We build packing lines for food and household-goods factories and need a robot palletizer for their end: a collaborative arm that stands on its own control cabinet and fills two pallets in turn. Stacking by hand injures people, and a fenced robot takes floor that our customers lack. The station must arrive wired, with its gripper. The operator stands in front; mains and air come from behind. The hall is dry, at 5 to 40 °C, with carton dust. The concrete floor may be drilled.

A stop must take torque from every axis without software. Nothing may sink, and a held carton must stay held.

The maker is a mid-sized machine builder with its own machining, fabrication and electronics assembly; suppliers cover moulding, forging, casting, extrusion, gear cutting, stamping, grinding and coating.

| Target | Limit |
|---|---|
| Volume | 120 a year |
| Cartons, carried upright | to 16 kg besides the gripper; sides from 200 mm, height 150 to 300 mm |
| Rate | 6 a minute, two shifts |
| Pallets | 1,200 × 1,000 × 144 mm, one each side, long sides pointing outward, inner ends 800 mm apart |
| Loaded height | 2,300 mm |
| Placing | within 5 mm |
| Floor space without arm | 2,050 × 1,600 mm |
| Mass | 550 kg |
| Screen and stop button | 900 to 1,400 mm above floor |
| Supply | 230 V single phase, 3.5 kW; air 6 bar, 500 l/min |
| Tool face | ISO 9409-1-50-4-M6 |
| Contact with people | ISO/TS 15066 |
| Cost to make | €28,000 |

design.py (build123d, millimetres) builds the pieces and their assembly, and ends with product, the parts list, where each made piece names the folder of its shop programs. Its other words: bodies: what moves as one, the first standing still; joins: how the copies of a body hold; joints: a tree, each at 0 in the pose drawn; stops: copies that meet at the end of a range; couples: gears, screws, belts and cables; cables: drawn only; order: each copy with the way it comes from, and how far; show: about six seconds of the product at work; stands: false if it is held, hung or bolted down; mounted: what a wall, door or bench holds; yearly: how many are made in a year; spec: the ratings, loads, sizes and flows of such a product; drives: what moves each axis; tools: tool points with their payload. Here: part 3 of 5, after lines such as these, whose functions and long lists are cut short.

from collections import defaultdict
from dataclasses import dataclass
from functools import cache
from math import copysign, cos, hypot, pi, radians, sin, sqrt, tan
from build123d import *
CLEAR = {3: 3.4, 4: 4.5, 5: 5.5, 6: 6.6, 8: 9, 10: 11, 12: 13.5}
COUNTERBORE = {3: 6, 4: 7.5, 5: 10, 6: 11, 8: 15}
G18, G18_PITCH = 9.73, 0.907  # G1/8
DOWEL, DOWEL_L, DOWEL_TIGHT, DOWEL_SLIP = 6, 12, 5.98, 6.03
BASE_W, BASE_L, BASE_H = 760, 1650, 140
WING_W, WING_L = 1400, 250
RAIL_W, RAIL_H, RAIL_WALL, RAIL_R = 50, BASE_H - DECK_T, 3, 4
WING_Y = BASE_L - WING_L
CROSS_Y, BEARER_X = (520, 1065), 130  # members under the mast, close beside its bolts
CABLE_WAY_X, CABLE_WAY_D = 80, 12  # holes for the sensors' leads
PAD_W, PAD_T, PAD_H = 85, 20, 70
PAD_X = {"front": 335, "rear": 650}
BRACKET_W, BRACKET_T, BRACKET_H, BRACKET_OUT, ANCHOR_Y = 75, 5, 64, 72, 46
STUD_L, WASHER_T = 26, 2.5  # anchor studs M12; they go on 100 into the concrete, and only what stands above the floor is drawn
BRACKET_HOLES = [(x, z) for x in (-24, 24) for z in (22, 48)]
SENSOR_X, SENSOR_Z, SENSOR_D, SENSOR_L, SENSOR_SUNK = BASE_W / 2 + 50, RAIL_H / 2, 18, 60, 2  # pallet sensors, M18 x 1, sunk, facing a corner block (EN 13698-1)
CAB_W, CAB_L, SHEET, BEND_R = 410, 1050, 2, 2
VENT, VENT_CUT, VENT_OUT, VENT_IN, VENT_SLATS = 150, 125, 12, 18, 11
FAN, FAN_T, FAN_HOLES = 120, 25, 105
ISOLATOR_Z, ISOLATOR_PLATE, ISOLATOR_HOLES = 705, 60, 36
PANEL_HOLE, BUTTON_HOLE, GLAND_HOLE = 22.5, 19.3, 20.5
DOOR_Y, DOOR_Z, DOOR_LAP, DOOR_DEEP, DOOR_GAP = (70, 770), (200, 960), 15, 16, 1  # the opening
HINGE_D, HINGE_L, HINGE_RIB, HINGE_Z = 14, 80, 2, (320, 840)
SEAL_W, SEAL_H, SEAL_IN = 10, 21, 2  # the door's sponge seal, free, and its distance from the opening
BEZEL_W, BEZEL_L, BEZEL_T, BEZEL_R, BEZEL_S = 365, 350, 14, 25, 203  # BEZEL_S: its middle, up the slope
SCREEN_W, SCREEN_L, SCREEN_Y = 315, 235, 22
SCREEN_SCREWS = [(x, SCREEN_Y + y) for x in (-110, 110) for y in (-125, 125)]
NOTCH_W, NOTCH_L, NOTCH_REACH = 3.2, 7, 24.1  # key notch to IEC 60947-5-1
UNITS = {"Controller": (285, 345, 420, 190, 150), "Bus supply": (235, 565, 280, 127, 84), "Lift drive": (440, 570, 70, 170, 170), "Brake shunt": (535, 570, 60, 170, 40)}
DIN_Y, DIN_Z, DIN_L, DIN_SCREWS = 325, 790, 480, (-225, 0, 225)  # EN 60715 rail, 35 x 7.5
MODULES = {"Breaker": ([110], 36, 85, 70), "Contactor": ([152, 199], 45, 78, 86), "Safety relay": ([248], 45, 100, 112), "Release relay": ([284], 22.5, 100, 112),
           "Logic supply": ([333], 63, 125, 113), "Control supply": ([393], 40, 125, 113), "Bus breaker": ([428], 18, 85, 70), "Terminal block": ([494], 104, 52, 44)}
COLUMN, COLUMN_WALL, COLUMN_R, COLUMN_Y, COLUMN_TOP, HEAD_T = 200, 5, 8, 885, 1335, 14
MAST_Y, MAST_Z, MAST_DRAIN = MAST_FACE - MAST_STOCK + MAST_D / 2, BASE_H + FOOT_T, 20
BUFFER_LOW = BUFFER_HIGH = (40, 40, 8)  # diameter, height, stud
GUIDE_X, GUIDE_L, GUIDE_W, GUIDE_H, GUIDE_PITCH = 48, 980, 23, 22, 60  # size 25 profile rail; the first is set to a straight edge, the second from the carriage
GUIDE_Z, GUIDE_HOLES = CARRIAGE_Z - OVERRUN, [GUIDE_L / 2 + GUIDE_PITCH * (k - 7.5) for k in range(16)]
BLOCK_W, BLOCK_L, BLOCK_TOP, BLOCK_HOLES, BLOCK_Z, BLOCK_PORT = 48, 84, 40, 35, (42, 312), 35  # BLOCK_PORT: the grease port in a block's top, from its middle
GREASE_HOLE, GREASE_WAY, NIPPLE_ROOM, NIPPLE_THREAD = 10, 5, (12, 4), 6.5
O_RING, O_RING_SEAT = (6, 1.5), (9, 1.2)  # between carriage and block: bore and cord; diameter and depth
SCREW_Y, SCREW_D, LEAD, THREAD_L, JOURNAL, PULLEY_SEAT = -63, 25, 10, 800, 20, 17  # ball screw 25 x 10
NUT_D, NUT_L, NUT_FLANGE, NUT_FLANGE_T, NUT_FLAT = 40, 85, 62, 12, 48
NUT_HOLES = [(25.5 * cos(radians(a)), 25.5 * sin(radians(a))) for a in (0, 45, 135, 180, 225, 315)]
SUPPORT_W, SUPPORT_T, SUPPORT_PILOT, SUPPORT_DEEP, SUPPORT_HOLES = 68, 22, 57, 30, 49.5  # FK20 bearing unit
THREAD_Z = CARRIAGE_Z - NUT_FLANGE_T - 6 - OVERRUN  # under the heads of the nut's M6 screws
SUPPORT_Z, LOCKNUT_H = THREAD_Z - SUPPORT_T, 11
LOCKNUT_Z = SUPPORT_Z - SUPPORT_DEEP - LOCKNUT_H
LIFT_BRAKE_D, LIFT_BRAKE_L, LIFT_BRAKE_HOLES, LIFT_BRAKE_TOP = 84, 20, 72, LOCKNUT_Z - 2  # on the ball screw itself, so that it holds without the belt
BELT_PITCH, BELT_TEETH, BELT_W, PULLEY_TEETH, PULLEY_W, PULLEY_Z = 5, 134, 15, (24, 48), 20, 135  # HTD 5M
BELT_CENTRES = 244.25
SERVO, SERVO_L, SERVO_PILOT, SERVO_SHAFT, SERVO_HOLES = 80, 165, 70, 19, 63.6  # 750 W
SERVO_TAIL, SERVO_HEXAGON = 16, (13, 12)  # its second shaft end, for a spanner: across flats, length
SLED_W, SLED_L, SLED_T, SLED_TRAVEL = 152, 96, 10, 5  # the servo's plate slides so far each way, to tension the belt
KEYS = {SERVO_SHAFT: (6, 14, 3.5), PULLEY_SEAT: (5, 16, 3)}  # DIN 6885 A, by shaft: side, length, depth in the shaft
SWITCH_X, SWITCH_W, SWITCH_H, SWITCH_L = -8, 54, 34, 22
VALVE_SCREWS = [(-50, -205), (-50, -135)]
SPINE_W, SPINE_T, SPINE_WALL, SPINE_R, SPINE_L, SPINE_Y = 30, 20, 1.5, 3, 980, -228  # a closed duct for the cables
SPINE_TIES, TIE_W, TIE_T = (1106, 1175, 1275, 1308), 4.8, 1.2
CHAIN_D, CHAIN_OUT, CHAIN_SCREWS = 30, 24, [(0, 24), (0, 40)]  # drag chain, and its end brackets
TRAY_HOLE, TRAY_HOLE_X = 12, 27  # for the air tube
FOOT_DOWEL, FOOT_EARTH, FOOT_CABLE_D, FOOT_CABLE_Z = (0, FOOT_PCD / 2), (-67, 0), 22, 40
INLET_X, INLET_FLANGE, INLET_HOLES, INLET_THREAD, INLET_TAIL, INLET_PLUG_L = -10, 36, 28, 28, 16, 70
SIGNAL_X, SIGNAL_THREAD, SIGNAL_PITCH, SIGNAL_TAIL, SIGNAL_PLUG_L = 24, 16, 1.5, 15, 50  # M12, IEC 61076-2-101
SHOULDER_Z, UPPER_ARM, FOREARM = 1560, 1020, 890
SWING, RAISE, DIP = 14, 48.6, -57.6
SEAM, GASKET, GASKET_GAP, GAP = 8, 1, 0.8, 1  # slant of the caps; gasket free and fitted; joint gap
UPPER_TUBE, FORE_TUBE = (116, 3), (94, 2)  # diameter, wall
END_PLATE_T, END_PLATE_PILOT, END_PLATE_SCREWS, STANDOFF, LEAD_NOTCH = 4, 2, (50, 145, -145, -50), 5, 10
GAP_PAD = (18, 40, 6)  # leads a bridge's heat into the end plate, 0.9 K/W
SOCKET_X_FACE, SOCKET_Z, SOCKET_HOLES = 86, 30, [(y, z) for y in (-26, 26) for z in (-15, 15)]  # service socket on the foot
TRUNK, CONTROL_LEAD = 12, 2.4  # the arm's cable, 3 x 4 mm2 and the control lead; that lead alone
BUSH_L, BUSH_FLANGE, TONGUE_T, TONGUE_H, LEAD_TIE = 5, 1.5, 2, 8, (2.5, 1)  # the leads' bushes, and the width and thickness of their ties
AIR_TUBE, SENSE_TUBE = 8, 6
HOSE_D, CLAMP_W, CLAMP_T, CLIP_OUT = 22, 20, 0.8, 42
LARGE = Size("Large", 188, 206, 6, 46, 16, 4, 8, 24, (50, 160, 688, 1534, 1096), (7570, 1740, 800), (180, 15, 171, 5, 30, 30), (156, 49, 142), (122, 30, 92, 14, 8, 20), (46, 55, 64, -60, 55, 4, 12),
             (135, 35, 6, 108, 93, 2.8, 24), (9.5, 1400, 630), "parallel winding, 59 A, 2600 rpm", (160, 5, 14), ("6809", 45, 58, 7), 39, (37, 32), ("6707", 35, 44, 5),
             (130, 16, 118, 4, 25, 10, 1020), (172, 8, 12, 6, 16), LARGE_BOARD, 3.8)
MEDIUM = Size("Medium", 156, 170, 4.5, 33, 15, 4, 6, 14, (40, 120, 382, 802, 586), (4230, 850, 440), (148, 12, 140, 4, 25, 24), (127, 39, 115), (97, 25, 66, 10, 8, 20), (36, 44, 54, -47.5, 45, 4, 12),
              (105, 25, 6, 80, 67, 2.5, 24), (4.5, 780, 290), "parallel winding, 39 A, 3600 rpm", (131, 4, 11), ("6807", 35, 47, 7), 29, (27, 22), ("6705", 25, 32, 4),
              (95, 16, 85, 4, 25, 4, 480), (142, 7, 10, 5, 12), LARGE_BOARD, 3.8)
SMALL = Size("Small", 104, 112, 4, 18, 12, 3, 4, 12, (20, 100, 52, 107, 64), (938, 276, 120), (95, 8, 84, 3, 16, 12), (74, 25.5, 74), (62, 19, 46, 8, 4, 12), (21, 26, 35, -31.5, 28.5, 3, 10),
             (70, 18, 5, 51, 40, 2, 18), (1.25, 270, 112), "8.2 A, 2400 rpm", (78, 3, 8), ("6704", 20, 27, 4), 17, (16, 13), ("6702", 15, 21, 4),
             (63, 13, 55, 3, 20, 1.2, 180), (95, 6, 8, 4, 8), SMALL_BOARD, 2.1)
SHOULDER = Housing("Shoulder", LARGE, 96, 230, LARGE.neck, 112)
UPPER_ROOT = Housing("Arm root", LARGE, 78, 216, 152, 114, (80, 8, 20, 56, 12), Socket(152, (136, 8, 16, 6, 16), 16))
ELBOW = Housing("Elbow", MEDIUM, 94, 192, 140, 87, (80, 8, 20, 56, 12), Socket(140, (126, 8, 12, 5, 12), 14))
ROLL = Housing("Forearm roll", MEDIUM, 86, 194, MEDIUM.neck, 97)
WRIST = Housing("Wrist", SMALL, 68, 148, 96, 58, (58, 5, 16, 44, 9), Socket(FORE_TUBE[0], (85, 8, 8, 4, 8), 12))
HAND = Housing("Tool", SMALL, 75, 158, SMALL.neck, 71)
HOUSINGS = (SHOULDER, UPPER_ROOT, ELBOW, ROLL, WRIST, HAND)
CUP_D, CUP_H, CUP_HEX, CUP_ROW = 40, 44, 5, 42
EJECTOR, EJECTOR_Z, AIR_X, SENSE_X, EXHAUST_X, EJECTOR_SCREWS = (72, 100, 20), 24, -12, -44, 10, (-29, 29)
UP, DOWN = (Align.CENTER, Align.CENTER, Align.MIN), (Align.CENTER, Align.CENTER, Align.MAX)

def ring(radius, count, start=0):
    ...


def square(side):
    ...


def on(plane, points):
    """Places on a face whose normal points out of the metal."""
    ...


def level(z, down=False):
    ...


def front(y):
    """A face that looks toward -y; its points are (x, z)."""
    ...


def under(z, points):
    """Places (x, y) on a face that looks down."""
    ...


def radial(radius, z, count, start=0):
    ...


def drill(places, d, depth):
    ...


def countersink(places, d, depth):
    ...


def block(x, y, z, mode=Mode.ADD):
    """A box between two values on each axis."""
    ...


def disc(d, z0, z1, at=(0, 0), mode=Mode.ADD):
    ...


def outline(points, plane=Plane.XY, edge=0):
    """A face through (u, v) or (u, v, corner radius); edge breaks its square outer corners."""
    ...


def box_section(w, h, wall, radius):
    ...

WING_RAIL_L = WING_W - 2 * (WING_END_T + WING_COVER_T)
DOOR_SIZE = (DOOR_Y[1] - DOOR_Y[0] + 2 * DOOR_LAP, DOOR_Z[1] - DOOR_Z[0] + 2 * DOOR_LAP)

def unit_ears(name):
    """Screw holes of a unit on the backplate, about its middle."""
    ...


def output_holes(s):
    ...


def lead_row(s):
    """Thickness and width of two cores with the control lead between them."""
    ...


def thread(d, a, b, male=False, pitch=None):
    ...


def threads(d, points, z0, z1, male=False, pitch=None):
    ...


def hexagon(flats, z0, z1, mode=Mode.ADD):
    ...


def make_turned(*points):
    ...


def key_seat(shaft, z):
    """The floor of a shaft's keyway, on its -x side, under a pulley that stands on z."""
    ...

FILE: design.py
@cache
def make_guide_rail():
    """Along z, its base on y = 0, looking toward -y."""
    half = GUIDE_W / 2
    side = [(half, 0), (half, -6), (half - 3.2, -9), (half - 3.2, -13), (half, -16), (half, -GUIDE_H)]
    with BuildPart() as rail:
        extrude(outline(side + [(-x, y) for x, y in side[::-1]]), GUIDE_L, dir=(0, 0, 1))
        places = on(front(-GUIDE_H), [(0, z) for z in GUIDE_HOLES])
        drill(places, 7, GUIDE_H)
        drill(places, 11, 9)
    return rail.part


@cache
def make_guide_block():
    half = GUIDE_W / 2 + 0.1
    side = [(half, -5.5), (half, -6.1), (half - 3.1, -9.1), (half - 3.1, -12.9), (half, -15.9), (half, -GUIDE_H - 0.1)]
    with BuildPart() as runner:
        block((-BLOCK_W / 2, BLOCK_W / 2), (-BLOCK_TOP, -5.5), (-BLOCK_L / 2, BLOCK_L / 2))
        extrude(outline(side + [(-x, y) for x, y in side[::-1]]), BLOCK_L, both=True, mode=Mode.SUBTRACT)
        drill(on(front(-BLOCK_TOP), square(BLOCK_HOLES)), 6, 8.5)
        drill(on(front(-BLOCK_TOP), [(0, BLOCK_PORT)]), 3, BLOCK_TOP - GUIDE_H)
    return runner.part


@cache
def make_grease_nipple():
    with BuildPart() as nipple:
        hexagon(7, 0, 3)
        disc(6, -NIPPLE_THREAD, 0)
        with Locations((0, 0, 3)):
            Cone(1, 2.8, 1.8, align=DOWN, mode=Mode.SUBTRACT)
        Hole(1)
    return nipple.part


@cache
def make_o_ring(bore, cord):
    with BuildPart() as seal:
        Torus((bore + cord) / 2, cord / 2)
    return seal.part


@cache
def make_ball_screw():
    top = THREAD_Z + THREAD_L
    with BuildPart() as screw:
        disc(SCREW_D, THREAD_Z, top + 4)
        disc(JOURNAL, LOCKNUT_Z - 2, top + 13)
        disc(PULLEY_SEAT, PULLEY_Z, THREAD_Z)
        block((PULLEY_SEAT / 2 - 1, PULLEY_SEAT), (-9, 9), (PULLEY_Z, PULLEY_Z + PULLEY_W), Mode.SUBTRACT)  # flat for the pulley's set screw
        with BuildSketch(key_seat(PULLEY_SEAT, PULLEY_Z), key_seat(PULLEY_SEAT, LIFT_BRAKE_TOP - LIFT_BRAKE_L)):
            SlotOverall(KEYS[PULLEY_SEAT][1], KEYS[PULLEY_SEAT][0])
        extrude(amount=PULLEY_SEAT, mode=Mode.SUBTRACT)
    return screw.part


NUT_PORT = Location(front(-NUT_FLAT / 2)) * Pos(0, -NUT_FLANGE_T / 2)  # for a grease nipple, just under the column's mouth


@cache
def make_ball_nut():
    with BuildPart() as nut:
        disc(NUT_FLANGE, -NUT_FLANGE_T, 0)
        Box(NUT_FLANGE, NUT_FLAT, NUT_L, mode=Mode.INTERSECT)
        disc(NUT_D, 0, NUT_L - NUT_FLANGE_T)
        drill(on(level(0), NUT_HOLES), CLEAR[6], NUT_FLANGE_T)
        Hole(SCREW_D / 2 + 0.1)
        drill([NUT_PORT], 6, NIPPLE_THREAD + 2)
        drill([NUT_PORT], 3, NUT_FLAT / 2)
    return nut.part


@cache
def make_support_housing():
    with BuildPart() as unit:
        block((-SUPPORT_W / 2, SUPPORT_W / 2), (-SUPPORT_W / 2, SUPPORT_W / 2), (0, SUPPORT_T - 0.5))
        chamfer(unit.edges().filter_by(Axis.Z), 3)
        disc(SUPPORT_PILOT, 0.5 - SUPPORT_DEEP, 0)
        drill(on(level(SUPPORT_T), square(SUPPORT_HOLES)), CLEAR[6], SUPPORT_T)
        drill(on(level(SUPPORT_T), square(SUPPORT_HOLES)), COUNTERBORE[6], SUPPORT_T - 12)
        Hole(15.05)
        disc(38.1, 1.95, 12.05, mode=Mode.SUBTRACT)
    return unit.part


def make_support_sleeve():
    return make_turned((JOURNAL / 2, -SUPPORT_DEEP), (15, -SUPPORT_DEEP), (15, 2), (19, 2), (19, 12), (15, 12), (15, SUPPORT_T), (JOURNAL / 2, SUPPORT_T))


@cache
def make_lift_brake():
    """Its mounting face on z = 0."""
    with BuildPart() as brake:
        disc(LIFT_BRAKE_D, -LIFT_BRAKE_L, 0)
        chamfer(brake.edges().filter_by(GeomType.CIRCLE), 0.6)
        disc(LIFT_BRAKE_HOLES - 8, -5.3, -2.7, mode=Mode.SUBTRACT)  # the disc runs between plate and armature
        drill(on(level(0), ring(LIFT_BRAKE_HOLES / 2, 3)), CLEAR[4], LIFT_BRAKE_L)
        Hole(PULLEY_SEAT / 2 + 6.5)
    return brake.part


def keyway(bore, z0, z1):
    side, _, depth = KEYS[bore]
    block((depth - side - 0.3 - bore / 2, 0), (-side / 2, side / 2), (z0, z1), Mode.SUBTRACT)


@cache
def make_lift_brake_disc():
    """Its hub fills the room between the screw's shoulder and the pulley."""
    end = PULLEY_Z + PULLEY_W - LIFT_BRAKE_TOP
    with BuildPart() as rotor:
        disc(LIFT_BRAKE_HOLES - 9, -5, -3)
        disc(PULLEY_SEAT + 12, end, 0)
        Hole(PULLEY_SEAT / 2 + 0.01)
        keyway(PULLEY_SEAT, end, 0)
    return rotor.part


def pulley_radius(teeth):
    return teeth * BELT_PITCH / (2 * pi) - 0.57


@cache
def make_pulley(teeth, bore):
    r = pulley_radius(teeth)
    with BuildPart() as pulley:
        with BuildSketch():
            Circle(r)
            with PolarLocations(r - 0.6, teeth):
                Circle(1.5, mode=Mode.SUBTRACT)
        extrude(amount=PULLEY_W)
        disc(2 * r + 6, 0, 1.5)
        disc(2 * r + 6, PULLEY_W - 1.5, PULLEY_W)
        Hole(bore / 2 + 0.01)
        keyway(bore, 0, PULLEY_W)
        drill(radial(r + 1, PULLEY_W / 2, 1), 5, r + 1)
    return pulley.part


@cache
def make_belt():
    def loop(t):
        big, small = (pulley_radius(n) + t for n in PULLEY_TEETH[::-1])
        lean = (big - small) / BELT_CENTRES
        x, y = sqrt(1 - lean ** 2), -lean
        with BuildSketch() as shape:
            with BuildLine():
                ThreePointArc((big * x, big * y), (0, big), (-big * x, big * y))
                Line((-big * x, big * y), (-small * x, small * y - BELT_CENTRES))
                ThreePointArc((-small * x, small * y - BELT_CENTRES), (0, -small - BELT_CENTRES), (small * x, small * y - BELT_CENTRES))
                Line((small * x, small * y - BELT_CENTRES), (big * x, big * y))
            make_face()
        return shape.sketch

    with BuildPart() as belt:
        extrude(loop(1.7), BELT_W, dir=(0, 0, 1))
        extrude(loop(0), BELT_W, dir=(0, 0, 1), mode=Mode.SUBTRACT)
    return belt.part


@cache
def make_servo():
    """Its face on z = 0, the shaft pointing down."""
    with BuildPart() as servo:
        with BuildSketch():
            RectangleRounded(SERVO, SERVO, 7)
        extrude(amount=SERVO_L)
        for x, y in square(SERVO + 6):
            block((x - 19, x + 19), (y - 19, y + 19), (8, SERVO_L), Mode.SUBTRACT)
        block((-SERVO / 2 - 22, -SERVO / 2), (-16, 16), (105, 150))  # power and encoder sockets
        disc(SERVO_PILOT, -3, 0)
        drill(on(level(8), square(SERVO_HOLES)), CLEAR[6], 8)
        disc(SERVO_SHAFT + 0.1, -3, 40, mode=Mode.SUBTRACT)
        disc(30.1, 19.95, 40.05, mode=Mode.SUBTRACT)
        disc(SERVO_TAIL + 0.5, 40, SERVO_L, mode=Mode.SUBTRACT)
    return servo.part


@cache
def make_servo_shaft():
    end = PULLEY_Z - MAST_Z - SLED_T
    with BuildPart() as shaft:
        disc(SERVO_SHAFT, end, 20)
        disc(30, 20, 40)
        disc(SERVO_TAIL, 40, SERVO_L + 2)
        hexagon(SERVO_HEXAGON[0], SERVO_L + 2, SERVO_L + 2 + SERVO_HEXAGON[1])
        block((SERVO_SHAFT / 2 - 1, SERVO_SHAFT), (-9, 9), (end, end + PULLEY_W), Mode.SUBTRACT)  # flat for the pulley's set screw
        with BuildSketch(key_seat(SERVO_SHAFT, end)):
            SlotOverall(KEYS[SERVO_SHAFT][1], KEYS[SERVO_SHAFT][0])
        extrude(amount=SERVO_SHAFT, mode=Mode.SUBTRACT)
    return shaft.part


def make_buffer(d, height, stud):
    return make_turned((0, -10), (stud / 2, -10), (stud / 2, 0), (d / 2, 0), (d / 2, height, 2), (0, height))


@cache
def make_limit_switch():
    with BuildPart() as switch:
        block((-19, 19), (-9, 9), (0, 8))
        block((-8, 8), (-9, 9), (8, 37))
        drill(on(level(8), [(-13, 0), (13, 0)]), CLEAR[4], 8)
    return switch.part


@cache
def make_vent():
    """Louvred filter: it bears on z = 0 and clips through the wall; y is up."""
    with BuildPart() as vent:
        with BuildSketch():
            RectangleRounded(VENT, VENT, 5)
        extrude(amount=VENT_OUT)
        block((0.3 - VENT_CUT / 2, VENT_CUT / 2 - 0.3), (0.3 - VENT_CUT / 2, VENT_CUT / 2 - 0.3), (-VENT_IN, 0))
        fillet(vent.edges().filter_by(Axis.Z).group_by(Axis.Z)[0], 3)
        for side in (-1, 1):  # barbs on sprung tongues
            x = side * (VENT_CUT / 2 - 0.3)
            extrude(outline([(x, -SHEET), (x + side * 0.8, -SHEET), (x, -SHEET - 4)], Plane.XZ), 12, both=True)
        disc(FAN - 4, -VENT_IN, 4, mode=Mode.SUBTRACT)
        for k in range(VENT_SLATS):
            y = VENT / 2 - 14 - 11.5 * k
            extrude(outline([(y - 2, VENT_OUT), (y + 3, VENT_OUT), (y + 9, 3), (y + 4, 3)], Plane.YZ), VENT / 2 - 4, both=True, mode=Mode.SUBTRACT)
        drill(under(-VENT_IN, square(FAN_HOLES)), 4, 12)
    return vent.part


@cache
def make_fan():
    with BuildPart() as fan:
        with BuildSketch():
            RectangleRounded(FAN, FAN, 5)
            Circle(FAN / 2 - 2, mode=Mode.SUBTRACT)
            Circle(22)
            with PolarLocations(40, 7):
                Rectangle(42, 16)
        extrude(amount=FAN_T)
        drill(on(level(FAN_T), square(FAN_HOLES)), CLEAR[4], FAN_T)
    return fan.part


@cache
def make_isolator_body():
    with BuildPart() as body:
        block((-26, 26), (-30, 30), (-SHEET - 58, -SHEET))
        drill(on(level(-SHEET), square(ISOLATOR_HOLES)), 4, 12)
        disc(8, -SHEET, 14)
    return body.part


@cache
def make_isolator_plate(z0, z1, side):
    with BuildPart() as plate:
        with BuildSketch(level(z0)):
            RectangleRounded(side, side, 5)
        extrude(amount=z1 - z0)
        Hole(4.2)
        if not z0:
            countersink(on(level(z1), square(ISOLATOR_HOLES)), 4, z1)
    return plate.part


@cache
def make_isolator_knob():
    with BuildPart() as knob:
        disc(48, 9, 22)
        fillet(knob.edges().sort_by(Axis.Z)[-1], 4)
        with BuildSketch(level(20)):
            RectangleRounded(13, 40, 4)
        extrude(amount=24)
        disc(8, 9, 14, mode=Mode.SUBTRACT)
    return knob.part


def make_panel_part(d, behind, head, high, radius=1):
    """A threaded barrel behind the panel's face, and its head before it."""
    return make_turned((0, -behind), (d / 2, -behind), (d / 2, 0), (head / 2, 0), (head / 2, high, radius), (0, high))


@cache
def make_keyed_part(*sizes):
    """A 22 mm panel part, with the nib that keeps it from turning."""
    with BuildPart() as part:
        add(make_panel_part(22, *sizes))
        disc(NOTCH_W - 0.3, -2, 0, (0, NOTCH_REACH - (PANEL_HOLE + NOTCH_W) / 2 - 0.1))
    return part.part


def make_stop_head():
    return make_turned((0, 3), (13, 3), (13, 14), (20, 16), (20, 27, 5), (0, 29))


def make_lamp_dome():
    return make_turned((0, 24), (23, 24), (23, 42, 16), (0, 44))


def make_button():
    return make_turned((0, -38), (9.5, -38), (9.5, 0), (12.5, 0), (12.5, 1), (10.5, 3), (8.5, 3), (8.5, 2), (8, 2), (8, 3.5), (0, 3.5))


@cache
def make_gland():
    with BuildPart() as gland:
        hexagon(24, 0, 6)
        disc(20, -10, 6)
        add(make_turned((0, 6), (11.5, 6), (11.5, 26, 5), (0, 26)))
        Hole(5.5)
    return gland.part


@cache
def make_touch_panel():
    with BuildPart() as panel:
        with BuildSketch():
            RectangleRounded(SCREEN_W, SCREEN_L, 6)
        extrude(amount=BEZEL_T - 0.5)
        block((-150, 150), (-112, 112), (-42, 0))
        block((-125, 125), (-132, 132), (-2, 0))
        drill(on(level(0), [(x, y - SCREEN_Y) for x, y in SCREEN_SCREWS]), CLEAR[4], 2)
    return panel.part


@cache
def make_unit(name):
    """A boxed unit with ears; its back on z = 0, y up."""
    _, _, width, height, depth = UNITS[name]
    with BuildPart() as unit:
        Box(width, height, depth, align=UP)
        Box(width, height + 36, 2, align=UP)
        drill(on(level(2), unit_ears(name)), CLEAR[5], 2)
        block((8 - width / 2, width / 2 - 8), (12 - height / 2, 28 - height / 2), (depth, depth + 10))  # terminals
        for k in range(5):  # cooling slots
            block((8 - width / 2, width / 2 - 8), (9 * k, 9 * k + 4), (depth - 2, depth), Mode.SUBTRACT)
    return unit.part


@cache
def make_din_rail():
    side = [(12.5, 1), (12.5, 7.5), (17.5, 7.5), (17.5, 6.5), (13.5, 6.5), (13.5, 0)]
    with BuildPart() as rail:
        extrude(outline(side + [(-y, z) for y, z in side[::-1]], Plane.YZ), DIN_L / 2, both=True)
        drill(on(level(1), [(x, 0) for x in DIN_SCREWS]), CLEAR[5], 1)
    return rail.part


@cache
def make_module(name):
    """Clips over the lips of the rail; z from the backplate."""
    _, width, height, depth = MODULES[name]
    with BuildPart() as module:
        block((-width / 2, width / 2), (-height / 2, height / 2), (7.5, 0.7 * depth))
        block((-width / 2, width / 2), (-22, 22), (7.5, depth))
        for side in (-1, 1):
            extrude(outline([(side * y, z) for y, z in ((17.55, 7.5), (17.55, 6.45), (17, 6.45), (18, 3), (19.2, 3), (19.2, 7.5))], Plane.YZ), width / 2, both=True)
    return module.part


@cache
def make_hinge_half(upper):
    """A weld-on bullet hinge along z; its rib points to +x."""
    with BuildPart() as half:
        add(make_turned((0, 0), (HINGE_D / 2, 0), (HINGE_D / 2, (HINGE_L / 2) * (1 if upper else -1), 5), (0, (HINGE_L / 2) * (1 if upper else -1))))
        block((0, HINGE_D / 2 + HINGE_RIB), (-2.5, 2.5), (1, 34) if upper else (-34, -1))
        disc(8.1 if upper else 8, 0, 30 if upper else 29, mode=Mode.SUBTRACT if upper else Mode.ADD)
    return half.part


LOCK_CAM_Z = -DOOR_DEEP - DOOR_GAP - SHEET


def make_lock_body():
    return make_turned((6.55, LOCK_CAM_Z + 0.2), (9.5, LOCK_CAM_Z + 0.2), (9.5, 0), (13, 0), (13, 3, 1), (7.55, 3), (7.55, -4), (6.55, -4))


@cache
def make_lock_plug():
    with BuildPart() as plug:
        disc(13, LOCK_CAM_Z, 3)
        disc(15, -4, 3)
        block((-4, 4), (-4, 4), (LOCK_CAM_Z - 2.9, LOCK_CAM_Z))
        block((-1, 1), (-4, 4), (-2, 3), Mode.SUBTRACT)  # keyway
        disc(5, LOCK_CAM_Z - 3, LOCK_CAM_Z + 9, mode=Mode.SUBTRACT)
    return plug.part


@cache
def make_lock_cam():
    with BuildPart() as cam:
        with BuildSketch(level(LOCK_CAM_Z - 3)):
            with Locations((13, 0)):
                RectangleRounded(48, 24, 6)
            Rectangle(8.1, 8.1, mode=Mode.SUBTRACT)
        extrude(amount=3)
        for side in (-1, 1):  # ramps, which draw the door down on its seal
            ramp = [(side * 3, LOCK_CAM_Z), (side * 12, LOCK_CAM_Z), (side * 12, LOCK_CAM_Z - 2.6)]
            extrude(outline(ramp, Plane.YZ.offset(14)), 30, dir=(1, 0, 0), mode=Mode.SUBTRACT)
    return cam.part


@cache
def make_door_seal():
    """Drawn as the shut door squeezes it, a little into the cabinet's side."""
    w, h = (v - 2 * DOOR_LAP + 2 * SEAL_IN + 2 * SEAL_W for v in DOOR_SIZE)
    with BuildPart() as seal:
        extrude(box_section(w, h, SEAL_W, SEAL_W + 12), DOOR_DEEP - SHEET + DOOR_GAP + 0.8)
    return seal.part


LUG_T, LOCK_WASHER_T, WASHER_8_T = 1, 1.6, 1.6


@cache
def make_grommet(hole, wall):
    """Pushed in from one side, over its tapered nose; the wall's outer face on z = 0."""
    bore, groove, rim, barb = hole / 2 - 2, hole / 2, hole / 2 + 2, 0.6
    return make_turned((bore, 2), (rim, 2), (rim, 0), (groove, 0), (groove, -wall), (groove + barb, -wall), (groove - 1, -wall - 3), (bore, -wall - 3))


@cache
def make_chain_bracket():
    """Its back on z = 0, y up; the chain hangs from its collar."""
    with BuildPart() as bracket:
        block((-CHAIN_D / 2, CHAIN_D / 2), (0, 48), (0, 3))
        block((-10, 10), (0, 12), (0, CHAIN_OUT))
        with Locations(Pos(0, 0, CHAIN_OUT) * Rot(-90, 0, 0)):
            Cylinder(CHAIN_D / 2 + 2.5, 12, align=UP)
            Cylinder(CHAIN_D / 2 + 0.2, 12, align=UP, mode=Mode.SUBTRACT)
        drill(on(level(3), CHAIN_SCREWS), CLEAR[5], 3)
    return bracket.part


@cache
def make_spine_bush():
    """Lines a mouth of the spine; its collar stands on z = 0."""
    w, h, r = SPINE_W - 2 * SPINE_WALL, SPINE_T - 2 * SPINE_WALL, SPINE_R - SPINE_WALL
    with BuildPart() as bush:
        extrude(box_section(w, h, 1, r), -10)
        extrude(box_section(SPINE_W, SPINE_T, SPINE_WALL + 1, SPINE_R), 2)
    return bush.part


@cache
def make_tie(w, h, radius, d):
    """A cable tie round a section and a tube of d that lies on its +x side."""
    def loop(t):
        with BuildSketch() as shape:
            with Locations(*{(u * (w / 2 - radius), v * (h / 2 - radius)) for u, v in square(2)}):
                Circle(radius + t)
            with Locations(((w + d) / 2, 0)):
                Circle(d / 2 + t)
            make_hull()
        return shape.sketch

    with BuildPart() as tie:
        extrude(loop(TIE_T), TIE_W / 2, both=True)
        block((-3, 3), (-h / 2 - 4, -h / 2), (-TIE_W / 2 - 1, TIE_W / 2 + 1))  # head
        extrude(loop(0.02), TIE_W, both=True, mode=Mode.SUBTRACT)
    return tie.part


@cache
def make_lead_tie(s):
    """Round the row of leads and a bush's tongue."""
    (thick, width), (wide, t) = lead_row(s), LEAD_TIE
    back = thick / 2 + TONGUE_T + t
    with BuildPart() as tie:
        extrude(Pos(TONGUE_T / 2, 0) * box_section(thick + TONGUE_T + 2 * t + 0.1, width + 2 * t + 0.1, t, t + 0.15), wide / 2, both=True)
        block((back - 0.5, back + 2.6), (-2.5, 2.5), (-2.3, 2.3))  # head
    return tie.part


@cache
def make_arm_socket():
    """Its flange bears on z = 0; key and contacts are not drawn"""
    with BuildPart() as socket:
        with BuildSketch():
            RectangleRounded(INLET_FLANGE, INLET_FLANGE, 4)
        extrude(amount=3)
        disc(INLET_THREAD, 3, 13)
        disc(FOOT_CABLE_D - 0.5, -INLET_TAIL, 0)
        drill(on(level(13), [(0, 0)]), 20, 10)
        drill(on(level(3), square(INLET_HOLES)), CLEAR[3], 3)
    return socket.part


def make_arm_plug():
    """With its coupling ring, and the clamp that grips the cable's sheath."""
    ring_, body, end = INLET_THREAD / 2 + 3, INLET_THREAD / 2, INLET_PLUG_L
    return make_turned((0, 3.5), (9.9, 3.5), (9.9, 13), (body, 13), (body, 7), (ring_, 7), (ring_, 24, 1), (body, 24), (body, end - 16, 1), (11, end - 16), (11, end, 3), (TRUNK / 2, end), (TRUNK / 2, end - 16), (0, end - 16))


def make_signal_socket():
    return make_turned((0, -SIGNAL_TAIL), (SIGNAL_THREAD / 2, -SIGNAL_TAIL), (SIGNAL_THREAD / 2, 0), (10, 0), (10, 4), (6, 4), (6, -5), (0, -5))


def make_signal_plug():
    return make_turned((0, -4), (6, -4), (6, 4), (10, 4), (10, 10), (9.5, 10), (9.5, SIGNAL_PLUG_L, 3), (0, SIGNAL_PLUG_L))


@cache
def make_earth_lug():
    with BuildPart() as lug:
        disc(12, 0, LUG_T)
        block((-22, 0), (-3, 3), (0, LUG_T))
        block((-22, -12), (-3, 3), (0, 6))
        Hole(3.2)
    return lug.part


@cache
def make_regulator():
    """Filter regulator; its back on z = 0, y up."""
    with BuildPart() as unit:
        block((-21, 21), (-20, 20), (0, 42))
        with Locations(Plane.XZ.shift_origin((0, 0, 21))):
            Cylinder(17, 105, align=UP)
            Cylinder(14, 58, align=DOWN)
        disc(30, 42, 52)  # gauge
        drill(under(0, [(-14, 0), (14, 0)]), 5, 12)
    return unit.part


@cache
def make_valve():
    with BuildPart() as valve:
        block((-11, 11), (-42, 42), (0, 4))
        block((-11, 11), (-29, 29), (4, 40))
        drill(on(level(4), [(0, y - sum(p[1] for p in VALVE_SCREWS) / 2) for _, y in VALVE_SCREWS]), CLEAR[4], 4)
    return valve.part


@cache
def make_vacuum_switch():
    half = SWITCH_W / 2 - 3.2
    with BuildPart() as switch:
        Box(SWITCH_W, SWITCH_H, 5, align=UP)
        block((-21, 2), (-9, 11), (4.5, 5), Mode.SUBTRACT)  # display
        for y in (-8, 0, 8):
            disc(5, 5, 6, (14, y))
        Box(2 * half, SWITCH_H - 6.4, SWITCH_L, align=DOWN)
        for side in (-1, 1):
            extrude(outline([(side * half, -SHEET), (side * (half + 0.7), -SHEET), (side * half, -SHEET - 4)], Plane.XZ), 6, both=True)
    return switch.part


@cache
def make_service_socket():
    """Rectangular socket with its lid and latch; its back on z = 0, y up."""
    with BuildPart() as socket:
        with BuildSketch():
            RectangleRounded(74, 46, 4)
        extrude(amount=4)
        with BuildSketch(level(4)):
            RectangleRounded(88, 20, 4)
            RectangleRounded(42, 44, 4)
        extrude(amount=20)
        with BuildSketch(level(24)):
            RectangleRounded(90, 21, 4)
            RectangleRounded(43, 46, 4)
        extrude(amount=4)
        drill(on(level(4), SOCKET_HOLES), CLEAR[4], 4)
    return socket.part


@cache
def make_band_clamp(d, angle):
    """With its T-bolt, so far round from the clip."""
    with BuildPart() as clamp:
        add(make_turned(*[(d / 2 + r, z * CLAMP_W / 2) for r, z in ((0, -1), (CLAMP_T, -1), (CLAMP_T, 1), (0, 1))]))
        with Locations(Rot(0, 0, angle) * Pos(d / 2 + 4, 0)):
            Cylinder(2, 26, rotation=(90, 0, 0))
            with Locations((-1.2, -7), (-1.2, 7)):
                Cylinder(3, CLAMP_W - 4)
    return clamp.part


@cache
def make_hose_clip(d):
    with BuildPart() as clip:
        block((d / 2 - 2, d / 2 + 12), (-12, 12), (-CLAMP_W / 2 - 3, CLAMP_W / 2 + 3))  # saddle
        Cylinder(d / 2 + CLAMP_T, CLAMP_W, mode=Mode.SUBTRACT)
        Cylinder(d / 2, 2 * CLAMP_W, mode=Mode.SUBTRACT)
        block((d / 2 + 12, d / 2 + CLIP_OUT + 24), (-6, 6), (-8, 8))
        disc(HOSE_D + 10, -8, 8, (d / 2 + CLIP_OUT, 0))
        disc(HOSE_D + 0.5, -8, 8, (d / 2 + CLIP_OUT, 0), Mode.SUBTRACT)
    return clip.part


@cache
def make_cup_nipple():
    with BuildPart() as nipple:
        hexagon(14, -CUP_HEX, 0)
        disc(G18, 0, 7.5)
        disc(8, -CUP_HEX - 7, 0)
        Hole(0.6)  # restrictor: an uncovered cup leaks 10 l/min
    return nipple.part


def make_cup():
    r = CUP_D / 2
    outer = [(9, -CUP_HEX), (10, -13), (r - 1.5, -18, 1.2), (12, -23), (r - 1.5, -29, 1.2), (12, -34), (r, 1 - CUP_H), (r, -CUP_H)]
    inner = [(r - 2, -CUP_H), (9, -34), (14, -29), (9, -23), (14, -18), (4, -12), (4, -CUP_HEX)]
    return make_turned(*outer, *inner)


@cache
def make_ejector():
    """Its port face on z = 0, the body below; y is the module's height."""
    width, length, height = EJECTOR
    with BuildPart() as ejector:
        block((-width / 2, width / 2), (EJECTOR_Z - height / 2, EJECTOR_Z + height / 2), (-length, 0))
        drill(on(level(0), [(x, EJECTOR_Z) for x in EJECTOR_SCREWS]), 4, 10)
        drill(on(level(0), [(AIR_X, EJECTOR_Z)]), 5, 25)
        drill(on(level(0), [(EXHAUST_X, EJECTOR_Z)]), 12, 80)
        drill([Pos(EXHAUST_X, EJECTOR_Z, -22) * Rot(0, 90, 0)], 2, EXHAUST_X - AIR_X)  # nozzle
        drill([Pos(EXHAUST_X, EJECTOR_Z + height / 2, z) * Rot(-90, 0, 0) for z in (-30, -50, -70)], 6, height / 2)  # suction ports
    return ejector.part


@cache
def make_push_fitting(tube):
    with BuildPart() as fitting_:
        hexagon(14, 0, 8)
        disc(G18, -7, 0)
        disc(tube + 5, 8, 20)
        Hole(tube / 2 - 1)
        disc(tube, 6, 20, mode=Mode.SUBTRACT)
    return fitting_.part


FORK_LEG, FORK_WAYS = 20, [Rot(0, 0, a) * Rot(-90, 0, 0) for a in (180, 50, -50)]  # inlet, left and right outlet


@cache
def make_fork(tube):
    with BuildPart() as fork:
        Cylinder(tube / 2 + 4, tube + 5)
        with Locations(*FORK_WAYS):
            Cylinder(tube / 2 + 2, FORK_LEG, align=UP)
        Cylinder(tube / 2, tube, mode=Mode.SUBTRACT)
        mouths = [leg * Pos(0, 0, FORK_LEG) for leg in FORK_WAYS]
        drill(mouths, tube - 2, FORK_LEG)
        drill(mouths, tube, 12)
    return fork.part


X, Y, Z = Vector(1, 0, 0), Vector(0, 1, 0), Vector(0, 0, 1)
OUT = X * sin(radians(SWING)) + Y * cos(radians(SWING))
PITCH_AXIS = OUT.cross(Z)
ALONG_UPPER, ALONG_FORE = (OUT * cos(radians(a)) + Z * sin(radians(a)) for a in (RAISE, DIP))


def frame(origin, z, x):
    return Location(Plane(origin, x_dir=x, z_dir=z))


def point(at, *p):
    return (at * Pos(*p)).position


def way(at, *v):
    return point(at, *v) - at.position


CENTRE = {SHOULDER: Vector(0, COLUMN_Y, SHOULDER_Z)}  # where each barrel's axis meets its branch's
CENTRE[UPPER_ROOT] = CENTRE[SHOULDER] - PITCH_AXIS * (SHOULDER.reach + GAP / 2 + UPPER_ROOT.drop)
CENTRE[ELBOW] = CENTRE[UPPER_ROOT] + ALONG_UPPER * UPPER_ARM
CENTRE[ROLL] = CENTRE[ELBOW] + PITCH_AXIS * (ELBOW.drop + GAP / 2 + ROLL.reach)
CENTRE[WRIST] = CENTRE[ROLL] + ALONG_FORE * FOREARM
CENTRE[HAND] = CENTRE[WRIST] - PITCH_AXIS * (WRIST.drop + GAP / 2 + HAND.reach)
#                 toward the output, along the branch, the output's x
HEADING = {SHOULDER: (-Z, -PITCH_AXIS, X), UPPER_ROOT: (PITCH_AXIS, ALONG_UPPER, -Z), ELBOW: (PITCH_AXIS, -ALONG_UPPER, ALONG_FORE),
           ROLL: (ALONG_FORE, -PITCH_AXIS, -PITCH_AXIS), WRIST: (-PITCH_AXIS, -ALONG_FORE, -Z), HAND: (-Z, PITCH_AXIS, X)}
AT = {h: frame(CENTRE[h] - z * h.axis, z, x) for h, (z, x, _) in HEADING.items()}
OUTPUT = {h: frame(CENTRE[h] - z * h.axis, z, x) for h, (z, _, x) in HEADING.items()}
#       joint, the link that holds its housing, the link that its output is on, degrees each way from the arm upright, where it stands, speed
AXES = {SHOULDER: ("J1 base", "shoulder", "column", 360, SWING, 120), UPPER_ROOT: ("J2 shoulder", "upper arm", "shoulder", 360, RAISE - 90, 120),
        ELBOW: ("J3 elbow", "upper arm", "elbow", 165, DIP - RAISE, 120), ROLL: ("J4 forearm", "elbow", "forearm", 360, 0, 180),
        WRIST: ("J5 wrist", "forearm", "wrist", 360, 90 + DIP, 180), HAND: ("J6 tool", "wrist", "gripper", 360, -SWING, 180)}
LINKS = ["column", "shoulder", "upper arm", "elbow", "forearm", "wrist", "gripper"]

LIFT = Pos(0, COLUMN_Y, 0)
FLIP = Rot(180, 0, 0)

# ================================================================ the pieces
SILVER, BLACK, WHITE = "#b9bdc2 paint", "#15171a paint", "#e4e6e8 paint"
pieces = {}


def made(material, finish, *names, **more):
    for name in names:
        pieces[name] = {"folder": name.lower().replace(" ", "_"), "material": material, "finish": finish, **more}


def bought(name, sold_as, material, finish, grams, tapped=(), **more):
    pieces[name] = {"bought": sold_as, "material": material, "finish": finish, "grams": grams, **({"threads": list(tapped)} if tapped else {}), **more}


made("mild steel S235", BLACK, "Front rail", "Side rail", "Cross member", "Mast bearer", "Wing rib", "Rear rail", "Sensor rail", "Spine deck", "Wing deck", "Wing end", "Anchor pad", "Anchor bracket", "Mast flange", "Mast cap", "Column head", "Spine stay", "Cable spine")
pieces["Sensor rail"]["threads"] = [thread(SENSOR_D, *((wall - RAIL_W / 2, SENSOR_Z - RAIL_H / 2, WING_RAIL_L / 2 + x) for wall in (0, RAIL_WALL)), pitch=1) for x in (-SENSOR_X, SENSOR_X)]
made("mild steel S235", "zinc steel", "Mast foot", "Tension bar", "Servo plate")
made("structural steel S355", BLACK, "Mast", "Column")
made("steel DC01", BLACK, "Wing cover", "Valve tray", "Tray ear", "Valve cover")
made("steel DC01", WHITE, "Right side", "Left side", "Cabinet front", "Cabinet roof", "Cabinet rear", "Deck cover", "Door")
made("mild steel S235", WHITE, "Door dog")
made("galvanised steel DX51D", "zinc steel", "Backplate", "Clamp strip", "Column shim")
made("aluminium 6061-T6", BLACK, "Bezel", "Front cap", "Rear cap")
made("aluminium 6061-T6", "aluminium", "Carriage", "Bearing stand", "Screw steady", "Arm plate", "Tool flange", "Stem", "Stem base", "Gripper plate")
made("aluminium 6061-T6", SILVER, "Arm foot", "Shoulder cone")
made("aluminium 6061-T6", BLACK, "Upper tube", "Forearm tube", "Elbow flare", "Forearm root", "Wrist spigot")
made("aluminium 7075-T6", "aluminium", *(f"{h.name} link hub" for h in HOUSINGS if h.socket))
made("aluminium 6063-T6", "aluminium", "Gripper profile")
made("rubber NBR", "black rubber", "Wiper", "Spine wiper", "Module gasket")
made("rubber EPDM", "#b9bdc2 rubber", "Foot band", "Forearm band", "Arm root link band")
made("rubber EPDM", "#15171a rubber", "Elbow link band", "Wrist link band")
made("PA12", "white plastic", "Large tube bush", "Medium tube bush", "Small tube bush", "Large board bush", "Small board bush")
made("aluminium A356", SILVER, *(f"{h.name} housing" for h in HOUSINGS))  # the foundry ages them to T6 before they are milled, a step that is not listed
made("FR4", "green", "Large drive board", "Small drive board")
for s in (LARGE, MEDIUM, SMALL):
    n = s.name
    made("PC-ABS", SILVER, f"{n} cap")
    made("rubber NBR", "#55585c rubber", f"{n} cap gasket")
    made("rubber EPDM", "#b9bdc2 rubber", f"{n} band")
    made("aluminium 6061-T6", "aluminium", f"{n} motor case", f"{n} end plate", f"{n} output tube")
    made("aluminium 7075-T6", "aluminium", f"{n} hub")
    made("steel C45", "blackened steel", f"{n} rotor shaft")
    unit = f"strain wave reducer, high-torque hollow unit {s.gear[0]}, {s.gear[1]} to 1, {s.gear[2]} N m at 2000 rpm, mean load to {s.gear[4]}, peak {s.gear[3]}, with crossed roller bearing and seals, flange to order"
    bought(f"{n} reducer", unit, "alloy steel", "grey steel", s.gear_grams[0])
    bought(f"{n} reducer output", unit, "bearing steel", "bright steel", s.gear_grams[1], threads(s.output[4], output_holes(s), s.output[1], s.output[1] - 2.5 * s.output[4]))
    bought(f"{n} wave generator", unit, "alloy steel", "bright steel", s.gear_grams[2], threads(s.wave[5], ring(s.wave[4] / 2, 6), s.wave[3], s.wave[3] + s.wave[5] + 2.5))
    unit = f"frameless torque motor {s.motor[0]} x {s.motor[1]}, bore {s.motor[4]}, {s.motor_rating[0]} N m, 48 V, {s.winding}"
    bought(f"{n} stator", unit, "electrical steel and copper", "copper", s.motor_rating[1])
    bought(f"{n} rotor", unit, "steel and magnets", "grey steel", s.motor_rating[2])
    for name, (number, bore, outer, width) in (("bearing", s.bearing), ("tube bearing", s.tube_bearing)):
        for part, share in (("inner", 0.45), ("outer", 0.55)):
            bought(f"{n} {name} {part}", f"ball bearing {number}, {bore} x {outer} x {width}", "bearing steel", "bright steel", round(share * (outer ** 2 - bore ** 2) * width / 235, 1))
    bought(f"{n} wave spring", f"wave washer for a bearing of {s.bearing[2]}, free height 2.5", "spring steel", "blackened steel", round(s.bearing[2] / 30, 1))
    unit = f"hollow-shaft spring-applied brake {s.brake[5]} N m, 24 V, bore {s.bearing[1]} with two flats"
    bought(f"{n} brake", unit, "mild steel S235", "zinc steel", s.brake[6])
    bought(f"{n} brake disc", unit, "steel hub with linings", "blackened steel", round(s.brake[6] / 6))
    bought(f"{n} motor code ring", f"magnetic code ring, bore {s.bearing[1]}, 17 bit", "steel and ferrite", "blackened steel", s.bearing[1])
    bought(f"{n} output code ring", f"magnetic code ring, bore {s.tube_bearing[1]}, absolute 20 bit", "steel and ferrite", "blackened steel", round(s.tube[0] / 2))
    bought(f"{n} encoder reader", f"two-track encoder read head 3.3 V for rings of {s.tube_bearing[1]} and {s.bearing[1]}", "FR4", "#1d4f91 plastic", round(s.bearing[1] / 3))
bought("Standoff", f"hexagon standoff M3 x {STANDOFF}, male and female", "brass", "brass", 1.2, [thread(3, (0, 0, 0), (0, 0, -6), True), thread(3, (0, 0, STANDOFF), (0, 0, 1))])
bought("Gap pad", "soft thermal gap pad {} x {} x {}, 8 W/m K, one side tacky".format(*GAP_PAD), "silicone", "#8d97a3 rubber", 13)
pieces["Tube pin"] = {"bought": f"ISO2338 {DOWEL}x{DOWEL_L}", "finish": "blackened steel"}
pieces["Dowel"] = {"bought": f"ISO2338 {DOWEL}x{DOWEL_L}"}
bought("Diamond pin", f"diamond locating pin {DOWEL} x {DOWEL_L}, shank m6, nose g6, hardened and ground", "hardened steel", "bright steel", 2.2)
for part, grams in (("inner", 8), ("outer", 10)):
    bought(f"Steady bearing {part}", "ball bearing 6804, 20 x 32 x 7", "bearing steel", "bright steel", grams)
unit = f"profile rail and carriage 25, standard, {GUIDE_L} long, two carriages with a grease port in the top, 26.5 kN"
bought("Guide rail", unit, "hardened steel", "bright steel", 3145)
bought("Guide block", unit, "hardened steel", "grey steel", 510, [thread(6, (x, -BLOCK_TOP, z), (x, 8.5 - BLOCK_TOP, z)) for x, z in square(BLOCK_HOLES)])
unit = f"rolled ball screw {SCREW_D} x {LEAD} with flanged nut, {THREAD_L} of thread, ends to order"
bought("Ball screw", unit, "hardened steel", "bright steel", 3125, [thread(JOURNAL, (0, 0, LOCKNUT_Z - 2), (0, 0, LOCKNUT_Z + LOCKNUT_H), True, 1)])
bought("Ball nut", unit, "hardened steel", "grey steel", 572, [thread(6, NUT_PORT.position, point(NUT_PORT, 0, 0, -NIPPLE_THREAD - 2))])
bought("Grease nipple", "funnel grease nipple M6, DIN 3405 A", "steel", "zinc steel", 2, threads(6, [(0, 0)], 0, -NIPPLE_THREAD, True))
pieces["O-ring"] = {"bought": "ORING {}x{}".format(*O_RING), "material": "rubber NBR", "finish": "black rubber"}
unit = "fixed bearing unit FK20, two angular contact bearings"
bought("Screw support", unit, "steel", "blackened steel", 950)
bought("Support inner rings", unit, "bearing steel", "bright steel", 190)
bought("Locknut", "precision locknut M20 x 1, locked from its face", "steel", "blackened steel", 35, threads(JOURNAL, [(0, 0)], 0, LOCKNUT_H, pitch=1))
unit = f"spring-applied brake 5 N m, 24 V 15 W, bore {PULLEY_SEAT} with keyway"
bought("Lift brake", unit, "mild steel S235", "zinc steel", 620)
bought("Lift brake disc", unit, "steel hub with linings", "blackened steel", 110)
for name, teeth, bore in (("Servo pulley", PULLEY_TEETH[0], SERVO_SHAFT), ("Screw pulley", PULLEY_TEETH[1], PULLEY_SEAT)):
    bought(name, f"timing pulley HTD 5M, {teeth} teeth, {BELT_W} mm belt, bore {bore} with keyway", "aluminium", "aluminium", round(teeth ** 2 / 10), [thread(5, (pulley_radius(teeth) - 2, 0, PULLEY_W / 2), (bore / 2, 0, PULLEY_W / 2))])
    side, length, _ = KEYS[bore]
    bought(f"{name} key", f"parallel key DIN6885 A {side} x {side} x {length}, steel C45", "steel C45", "bright steel", round(side ** 2 * (length - side * (1 - pi / 4)) * 0.00785, 2))
pieces["Lift brake key"] = dict(pieces["Screw pulley key"])
bought("Belt", f"timing belt HTD 5M, {BELT_W} wide, {BELT_TEETH * BELT_PITCH} long", "rubber", "black rubber", 34, flexible=True)
unit = "AC servo motor 230 V 750 W, 2.4 N m, 3000 rpm, with keyway, second shaft end, holding brake of 3.2 N m and absolute encoder"
bought("Servo", unit, "aluminium and steel", "black paint", 3400)
bought("Servo shaft", unit, "steel", "bright steel", 440)
for name, (d, height, stud) in (("Lower buffer", BUFFER_LOW), ("Upper buffer", BUFFER_HIGH)):
    bought(name, f"rubber buffer {d} x {height}, stud M{stud}, 70 Shore A", "rubber", "black rubber", 2 * d, threads(stud, [(0, 0)], 0, -10, True))
bought("Limit switch", "inductive proximity switch 24 V, block, 8 mm on every metal (factor 1)", "PBT", "#e0a010 plastic", 40)
bought("Pallet sensor", "photoelectric sensor 24 V, M18 x 1, diffuse", "brass", "nickel", 50, threads(SENSOR_D, [(0, 0)], 0, SENSOR_L, True, 1))
for name, standard in (("Anchor stud", f"ROD M12x{STUD_L}"), ("Anchor washer", "ISO7089 M12"), ("Anchor nut", "ISO4032 M12")):
    pieces[name] = {"bought": standard, "finish": "zinc steel"}
bought("Vent", f"louvred filter vent {VENT} x {VENT}, clip-in", "ABS", "#d5d8da plastic", 150, threads(4, square(FAN_HOLES), -VENT_IN, 12 - VENT_IN))
bought("Fan", "fan 120 x 25, 24 V 4 W, with finger guard", "PBT", "black plastic", 160)
unit = "rotary isolator 230 V 25 A, two poles, panel mounted"
bought("Isolator", unit, "PA6", "grey plastic", 140, threads(4, square(ISOLATOR_HOLES), -SHEET, -SHEET - 12))
bought("Isolator base", unit, "PA6", "black plastic", 20)
bought("Isolator plate", unit, "PC", "#e2c018 plastic", 6)
bought("Isolator knob", unit, "PA6", "#8f1d1d plastic", 20)
M22, M19, M20 = (threads(d, [(0, 0)], 0, -length, True, 1) for d, length in ((22, 22), (19, 22), (20, 10)))
unit = "emergency stop 22 mm, head 40, twist release, 2 NC, 24 V"
bought("Stop body", unit, "PA6", "#e2c018 plastic", 30, M22)
bought("Stop head", unit, "PA6", "#c0281e plastic", 15)
unit = "dome signal lamp 24 V 2 W, three colours, M22"
bought("Lamp base", unit, "PC", "black plastic", 45, M22)
bought("Lamp dome", unit, "PC", "white plastic", 15)
bought("Push button", "lit metal push button 19 mm, 24 V 2 A", "stainless steel", "stainless steel", 25, M19)
bought("USB socket", "USB panel socket 22 mm with cap", "PA6", "black plastic", 20, M22)
bought("Gland", "cable gland M20, 6 to 11", "PA6", "grey plastic", 12, M20)
for d in (18, 19, 20, 22):
    bought(f"Panel nut {d}", f"panel nut M{d} x 1", "brass", "nickel", 6, threads(d, [(0, 0)], 0, 4, pitch=1))
bought("Touch panel", "15 inch touch panel computer 24 V 30 W, rear mounted", "glass and steel", "#d9d3e0 plastic", 2800)
for name, sold_as, grams in (("Controller", "seven-axis robot controller 24 V 60 W with safety board and 32 inputs and outputs", 7500), ("Bus supply", "enclosed power supply 230 V to 48 V, 3000 W", 4000),
                             ("Lift drive", "AC servo drive 230 V 750 W with safe torque off and brake output", 1500), ("Brake shunt", "shunt regulator 48 V with 300 W resistor", 900)):
    bought(name, sold_as, "steel", "#6d7278 paint", grams)
for name, sold_as, grams in (("Breaker", "circuit breaker 230 V 20 A, two poles", 240), ("Contactor", "contactor 25 A, coil 24 V, with two mirror contacts", 480),
                             ("Safety relay", "safety relay 24 V with contact expansion, two channels, PL e, eight safe contacts 6 A", 380),
                             ("Release relay", "force-guided relay 24 V, 2 NO and 2 NC, 6 A", 140),
                             ("Logic supply", "rail power supply 230 V to 24 V, 240 W", 1000), ("Control supply", "rail power supply 230 V to 48 V, 96 W", 600),
                             ("Bus breaker", "circuit breaker 60 V DC 32 A, one pole", 120), ("Terminal block", "row of rail terminals 32 A with earth", 220)):
    bought(name, sold_as, "PA6", "#c9cbc8 plastic", grams)
bought("Earth lug", "ring terminal M6 for 6 mm2, earth", "copper", "tin", 3)
bought("Lock washer", "spring lock washer M6, DIN 127 B, 6.1 x 11.8 x 1.6", "spring steel", "zinc steel", 1)
bought("Grommet", "push-fit grommet for a 12 mm hole, bore 8, 3 mm wall", "rubber EPDM", "black rubber", 0.8)
bought("Tray grommet", f"push-fit grommet for a {TRAY_HOLE} mm hole, bore {TRAY_HOLE - 4}, {SHEET} mm wall", "rubber EPDM", "black rubber", 2)
bought("Spine bush", f"cable bush for a tube of {SPINE_W} x {SPINE_T}", "TPE", "black rubber", 1.5)
for name in ("Spine tie", "Stem tie"):
    bought(name, f"cable tie {TIE_W} x 200", "PA6", "white plastic", 1, flexible=True)
for name in ("Large lead tie", "Small lead tie"):
    bought(name, f"cable tie {LEAD_TIE[0]} x 100", "PA6", "black plastic", 0.3, flexible=True)
unit = f"keyed hybrid connector M{INLET_THREAD}, 60 V, 3 x 40 A and 4 signal contacts"
bought("Arm socket", f"{unit}, flanged socket", "brass", "nickel", 75, threads(INLET_THREAD, [(0, 0)], 3, 13, True, 1))
bought("Arm plug", f"{unit}, plug with cable clamp", "brass", "nickel", 140, threads(INLET_THREAD, [(0, 0)], 7, 13, pitch=1))
bought("Signal socket", "screw-in socket M12 A-coded with thread M16 x 1.5 and flying leads, 8 poles, 30 V 2 A", "brass", "nickel", 21,
       threads(SIGNAL_THREAD, [(0, 0)], 0, -SIGNAL_TAIL, True, SIGNAL_PITCH) + threads(12, [(0, 0)], 4, -5, pitch=1))
bought("Signal plug", "moulded straight plug M12 A-coded, 8 poles, 30 V 2 A", "PA6", "black plastic", 23, threads(12, [(0, 0)], 4, -4, True, 1))
bought("Door seal", f"self-adhesive sponge seal {SEAL_W} x {SEAL_H}, soft, 50 N a metre", "foam EPDM", "black rubber", 70)
bought("Chain bracket", f"end bracket with strain relief for a drag chain of {CHAIN_D}", "PA6-GF30", "black plastic", 10)
pieces["Clinch nut"] = {"bought": "CLINCH M4", "finish": "zinc steel"}
pieces["Washer M8"] = {"bought": "ISO7089 M8", "finish": "zinc steel"}
pieces["Hardened washer M12"] = {"bought": "ISO7089 M12", "material": "hardened steel", "finish": "zinc steel"}  # 300 HV
bought("Mounting rail", f"top-hat rail EN 60715, 35 x 7.5, {DIN_L} long", "steel", "zinc steel", 160)
unit = f"weld-on bullet hinge {HINGE_D} x {HINGE_L}"
bought("Hinge pin half", unit, "mild steel S235", WHITE, 57)
bought("Hinge socket half", unit, "mild steel S235", WHITE, 35)
unit = "cam lock 19 mm with key"
bought("Lock body", unit, "zinc", "chrome", 20, threads(19, [(0, 0)], 0, -16, True, 1))
bought("Lock plug", unit, "zinc", "chrome", 22, threads(5, [(0, 0)], LOCK_CAM_Z - 2.9, LOCK_CAM_Z + 9))
bought("Lock cam", "ramped cam for a cam lock, 37 long", "steel", "zinc steel", 20)
bought("Air regulator", "filter regulator G1/4, 8 bar, with gauge", "aluminium", "aluminium", 300, threads(5, [(-14, 0), (14, 0)], 0, 12))
bought("Air valve", "solenoid valve 24 V 2 W, 3/2 bistable, 8 bar, 800 l/min", "aluminium", "aluminium", 160)
bought("Vacuum switch", "digital vacuum switch 24 V, panel clip", "PBT", "#d8d6cc plastic", 60)
bought("Service socket", "rectangular socket 24 V with lid, for spare inputs and outputs of the controller", "aluminium", SILVER, 150)
for name, tube in (("Upper", UPPER_TUBE), ("Forearm", FORE_TUBE)):
    unit = f"band clamp {tube[0]} with clip for a hose of {HOSE_D}"
    bought(f"{name} band clamp", unit, "stainless steel", "stainless steel", 50, flexible=True)
    bought(f"{name} hose clip", unit, "PA6", "black plastic", 15)
unit = "bellows suction cup 40 mm, 2.5 folds, silicone, G1/8 male with restrictor, 42 N"
bought("Cup nipple", unit, "aluminium", "#1a3f9c plastic", 5, threads(G18, [(0, 0)], 0, 7.5, True, G18_PITCH))
bought("Suction cup", unit, "silicone", "#1550c8 rubber", 10, flexible=True)
bought("Ejector", "multistage vacuum ejector with face gasket, 6 bar, 200 l/min of air, draws 150 l/min at 40 kPa", "PPS", "black plastic", 140, threads(4, [(x, EJECTOR_Z) for x in EJECTOR_SCREWS], 0, -10))
for name, tube in (("Push fitting", AIR_TUBE), ("Sense fitting", SENSE_TUBE)):
    bought(name, f"push-in fitting G1/8, tube {tube}", "brass", "nickel", 4 + tube, threads(G18, [(0, 0)], 0, -7, True, G18_PITCH))
for name, tube in (("Air fork", AIR_TUBE), ("Sense fork", SENSE_TUBE)):
    bought(name, f"push-in Y connector, tube {tube}", "PBT", "#d8d6cc plastic", tube)

# ================================================================ where each copy goes, in the order of assembly
places, bodies, joins, benches = defaultdict(list), defaultdict(list), [], [[]]
bodies["frame"] = []


def copy(piece, body, at=Location()):
    places[piece].append(at)
    bodies[body].append(f"{piece}-{len(places[piece])}")
    return bodies[body][-1]


def step(names, comes_from=None, travel=60, **how):
    benches[-1].append({"put": names, **({"from": tuple(comes_from), "travel": travel} if comes_from else {}), **how})


def put(piece, body, at=Location(), comes_from=None, travel=60, **fixed):
    """One copy in a step of its own; fixed names what it is welded, glued, pressed, snapped or clamped to."""
    name = copy(piece, body, at)
    step([name], comes_from, travel)
    for how, others in fixed.items():
        joins.extend([name, other, how] for other in ([others] if isinstance(others, str) else others))
    return name


def fit(piece, body, ats, travel=30, beyond=None):
    """Copies that go in along their own z, after a move across if beyond gives one; those that are parallel in one step."""
    rows = defaultdict(list)
    for at in ats:
        rows[tuple(round(v, 5) + 0.0 for v in way(at, 0, 0, 1))].append(copy(piece, body, at))
    for comes_from, names in rows.items():
        if beyond:
            step(names, path=[Vector(comes_from) * travel, beyond])
        else:
            step(names, comes_from, travel)
    return [name for names in rows.values() for name in names]


SCREW_NAMES = {"ISO4762": "Cap screw", "ISO7380": "Button screw", "ISO10642": "Sunk screw", "ISO4026": "Set screw"}


def screws(d, length, body, at, spots, kind="ISO4762", sunk=0, beyond=None):
    """Class 12.9 in the arm and the lift, 8.8 elsewhere; all but those of covers are set with a threadlocker, which is not drawn"""
    name = f"{SCREW_NAMES[kind]} M{d}x{length}"
    pieces[name] = {"bought": f"{kind} M{d}x{length}", "finish": "zinc steel"}
    return fit(name, body, [at * p for p in spots], length + sunk + 2, beyond)


def studs(d, length, body, ats, sheet):
    """Pressed in from the far side of the sheet."""
    name = f"Stud M{d}x{length}"
    pieces[name] = {"bought": f"STUD M{d}x{length}", "finish": "zinc steel"}
    names = [copy(name, body, at) for at in ats]
    step(names, way(ats[0], 0, 0, -1), length + 2)
    joins.extend([stud, sheet, "press"] for stud in names)


def nuts(d, body, ats):
    pieces[f"Nut M{d}"] = {"bought": f"ISO4032 M{d}", "finish": "zinc steel"}
    fit(f"Nut M{d}", body, ats, 15)


def earth_lug(body, at):
    """Lug and lock washer on bare metal; returns where the nut or screw bears."""
    fit("Earth lug", body, [at], 15)
    fit("Lock washer", body, [at * Pos(0, 0, LUG_T)], 15)
    return at * Pos(0, 0, LUG_T + LOCK_WASHER_T)


def bench():
    benches.append([])


def built(name):
    steps = benches.pop()
    benches[-1].append({"group": name, "steps": steps})
    return [f"@{name}"]


def panel_part(piece, at, d, wall, head=None, body="frame"):
    step([copy(p, body, at) for p in (piece, head) if p], way(at, 0, 0, 1))
    fit(f"Panel nut {d}", body, [at * Pos(0, 0, -wall) * FLIP], 50)


def dowel(body, at, into):
    put("Dowel", body, at * Pos(0, 0, -DOWEL_L / 2), way(at, 0, 0, 1), 20, press=into)


def chain_bracket(body, at, sheet, t):
    studs(5, 12, body, [at * p for p in on(level(-t), CHAIN_SCREWS)], sheet)
    fit("Chain bracket", body, [at])
    nuts(5, body, [at * p for p in on(level(3), CHAIN_SCREWS)])


def tie(piece, body, at, round_what):
    name = copy(piece, body, at)
    step([name], in_place="tied")
    joins.append([name, round_what, "tie"])


HOME, MID = Location(), RAIL_H / 2

# ---- base: MIG welded
first = put("Front rail", "frame", frame((-BASE_W / 2, RAIL_W / 2, MID), X, Y))
sides = [put("Side rail", "frame", frame((side * (BASE_W - RAIL_W) / 2, 0, MID), Y, -X * side), Y, weld=first) for side in (1, -1)]
members = [put("Cross member", "frame", frame((RAIL_W - BASE_W / 2, y, MID), X, Y), Z, 150, weld=sides) for y in CROSS_Y]
bearers = [put("Mast bearer", "frame", frame((side * BEARER_X, CROSS_Y[0] + RAIL_W / 2, MID), Y, X), Z, 150, weld=members) for side in (1, -1)]
wing = [put("Sensor rail", "frame", frame((WING_RAIL_L / 2, WING_Y + RAIL_W / 2, MID), -X, -Y), Y, weld=sides)]
ribs = [put("Wing rib", "frame", frame((side * (BASE_W - RAIL_W) / 2, WING_Y + RAIL_W, MID), Y, X), Y, weld=wing) for side in (1, -1)]
wing += [put("Rear rail", "frame", frame((-WING_RAIL_L / 2, BASE_L - RAIL_W / 2, MID), X, Y), Y, weld=ribs)]
WING_ENDS = [frame((side * WING_RAIL_L / 2, WING_Y + WING_L / 2, MID), X * side, Y * side) for side in (1, -1)]
for at in WING_ENDS:
    put("Wing end", "frame", at, way(at, 0, 0, 1), weld=wing)
put("Spine deck", "frame", Pos(0, 0, RAIL_H), Z, weld=[first, *sides, *members, *bearers])
put("Wing deck", "frame", Pos(0, WING_Y, RAIL_H), Z, weld=wing)
PADS = [(Pos(side * PAD_X["front"], 0, 0), first) for side in (1, -1)] + [(Pos(side * PAD_X["rear"], BASE_L, 0) * Rot(0, 0, 180), wing[1]) for side in (1, -1)]
for at, rail in PADS:
    put("Anchor pad", "frame", at, way(at, 0, -1, 0), weld=rail)
for at, _ in PADS:
    put("Anchor bracket", "frame", at * Pos(0, -PAD_T, 0), way(at, 0, -1, 0))
    screws(10, 20, "frame", at, on(front(-PAD_T - BRACKET_T), BRACKET_HOLES))
for k, side in enumerate((1, -1)):  # a grommet in each wall that a sensor's lead passes
    crossings = [*((rail, (side * CABLE_WAY_X, y), Y) for rail, y in zip((*members, wing[0]), (*CROSS_Y, WING_Y + RAIL_W / 2))), (ribs[k], (side * (BASE_W - RAIL_W) / 2, WING_Y + WING_L / 2), X)]
    walls = [(rail, xy, out) for rail, xy, axis in crossings for out in (axis, -axis)]
    for rail, xy, out in walls:
        put("Grommet", "frame", frame(Vector(*xy, SENSOR_Z) + out * RAIL_W / 2, out, Z), out, 12, snap=rail)
for piece, y in (("Pallet sensor", SENSOR_SUNK), ("Panel nut 18", RAIL_W)):  # through the hand holes in the wing's ends
    fit(piece, "frame", [frame((x, WING_Y + y, SENSOR_Z), Y, X) for x in (-SENSOR_X, SENSOR_X)], 55)
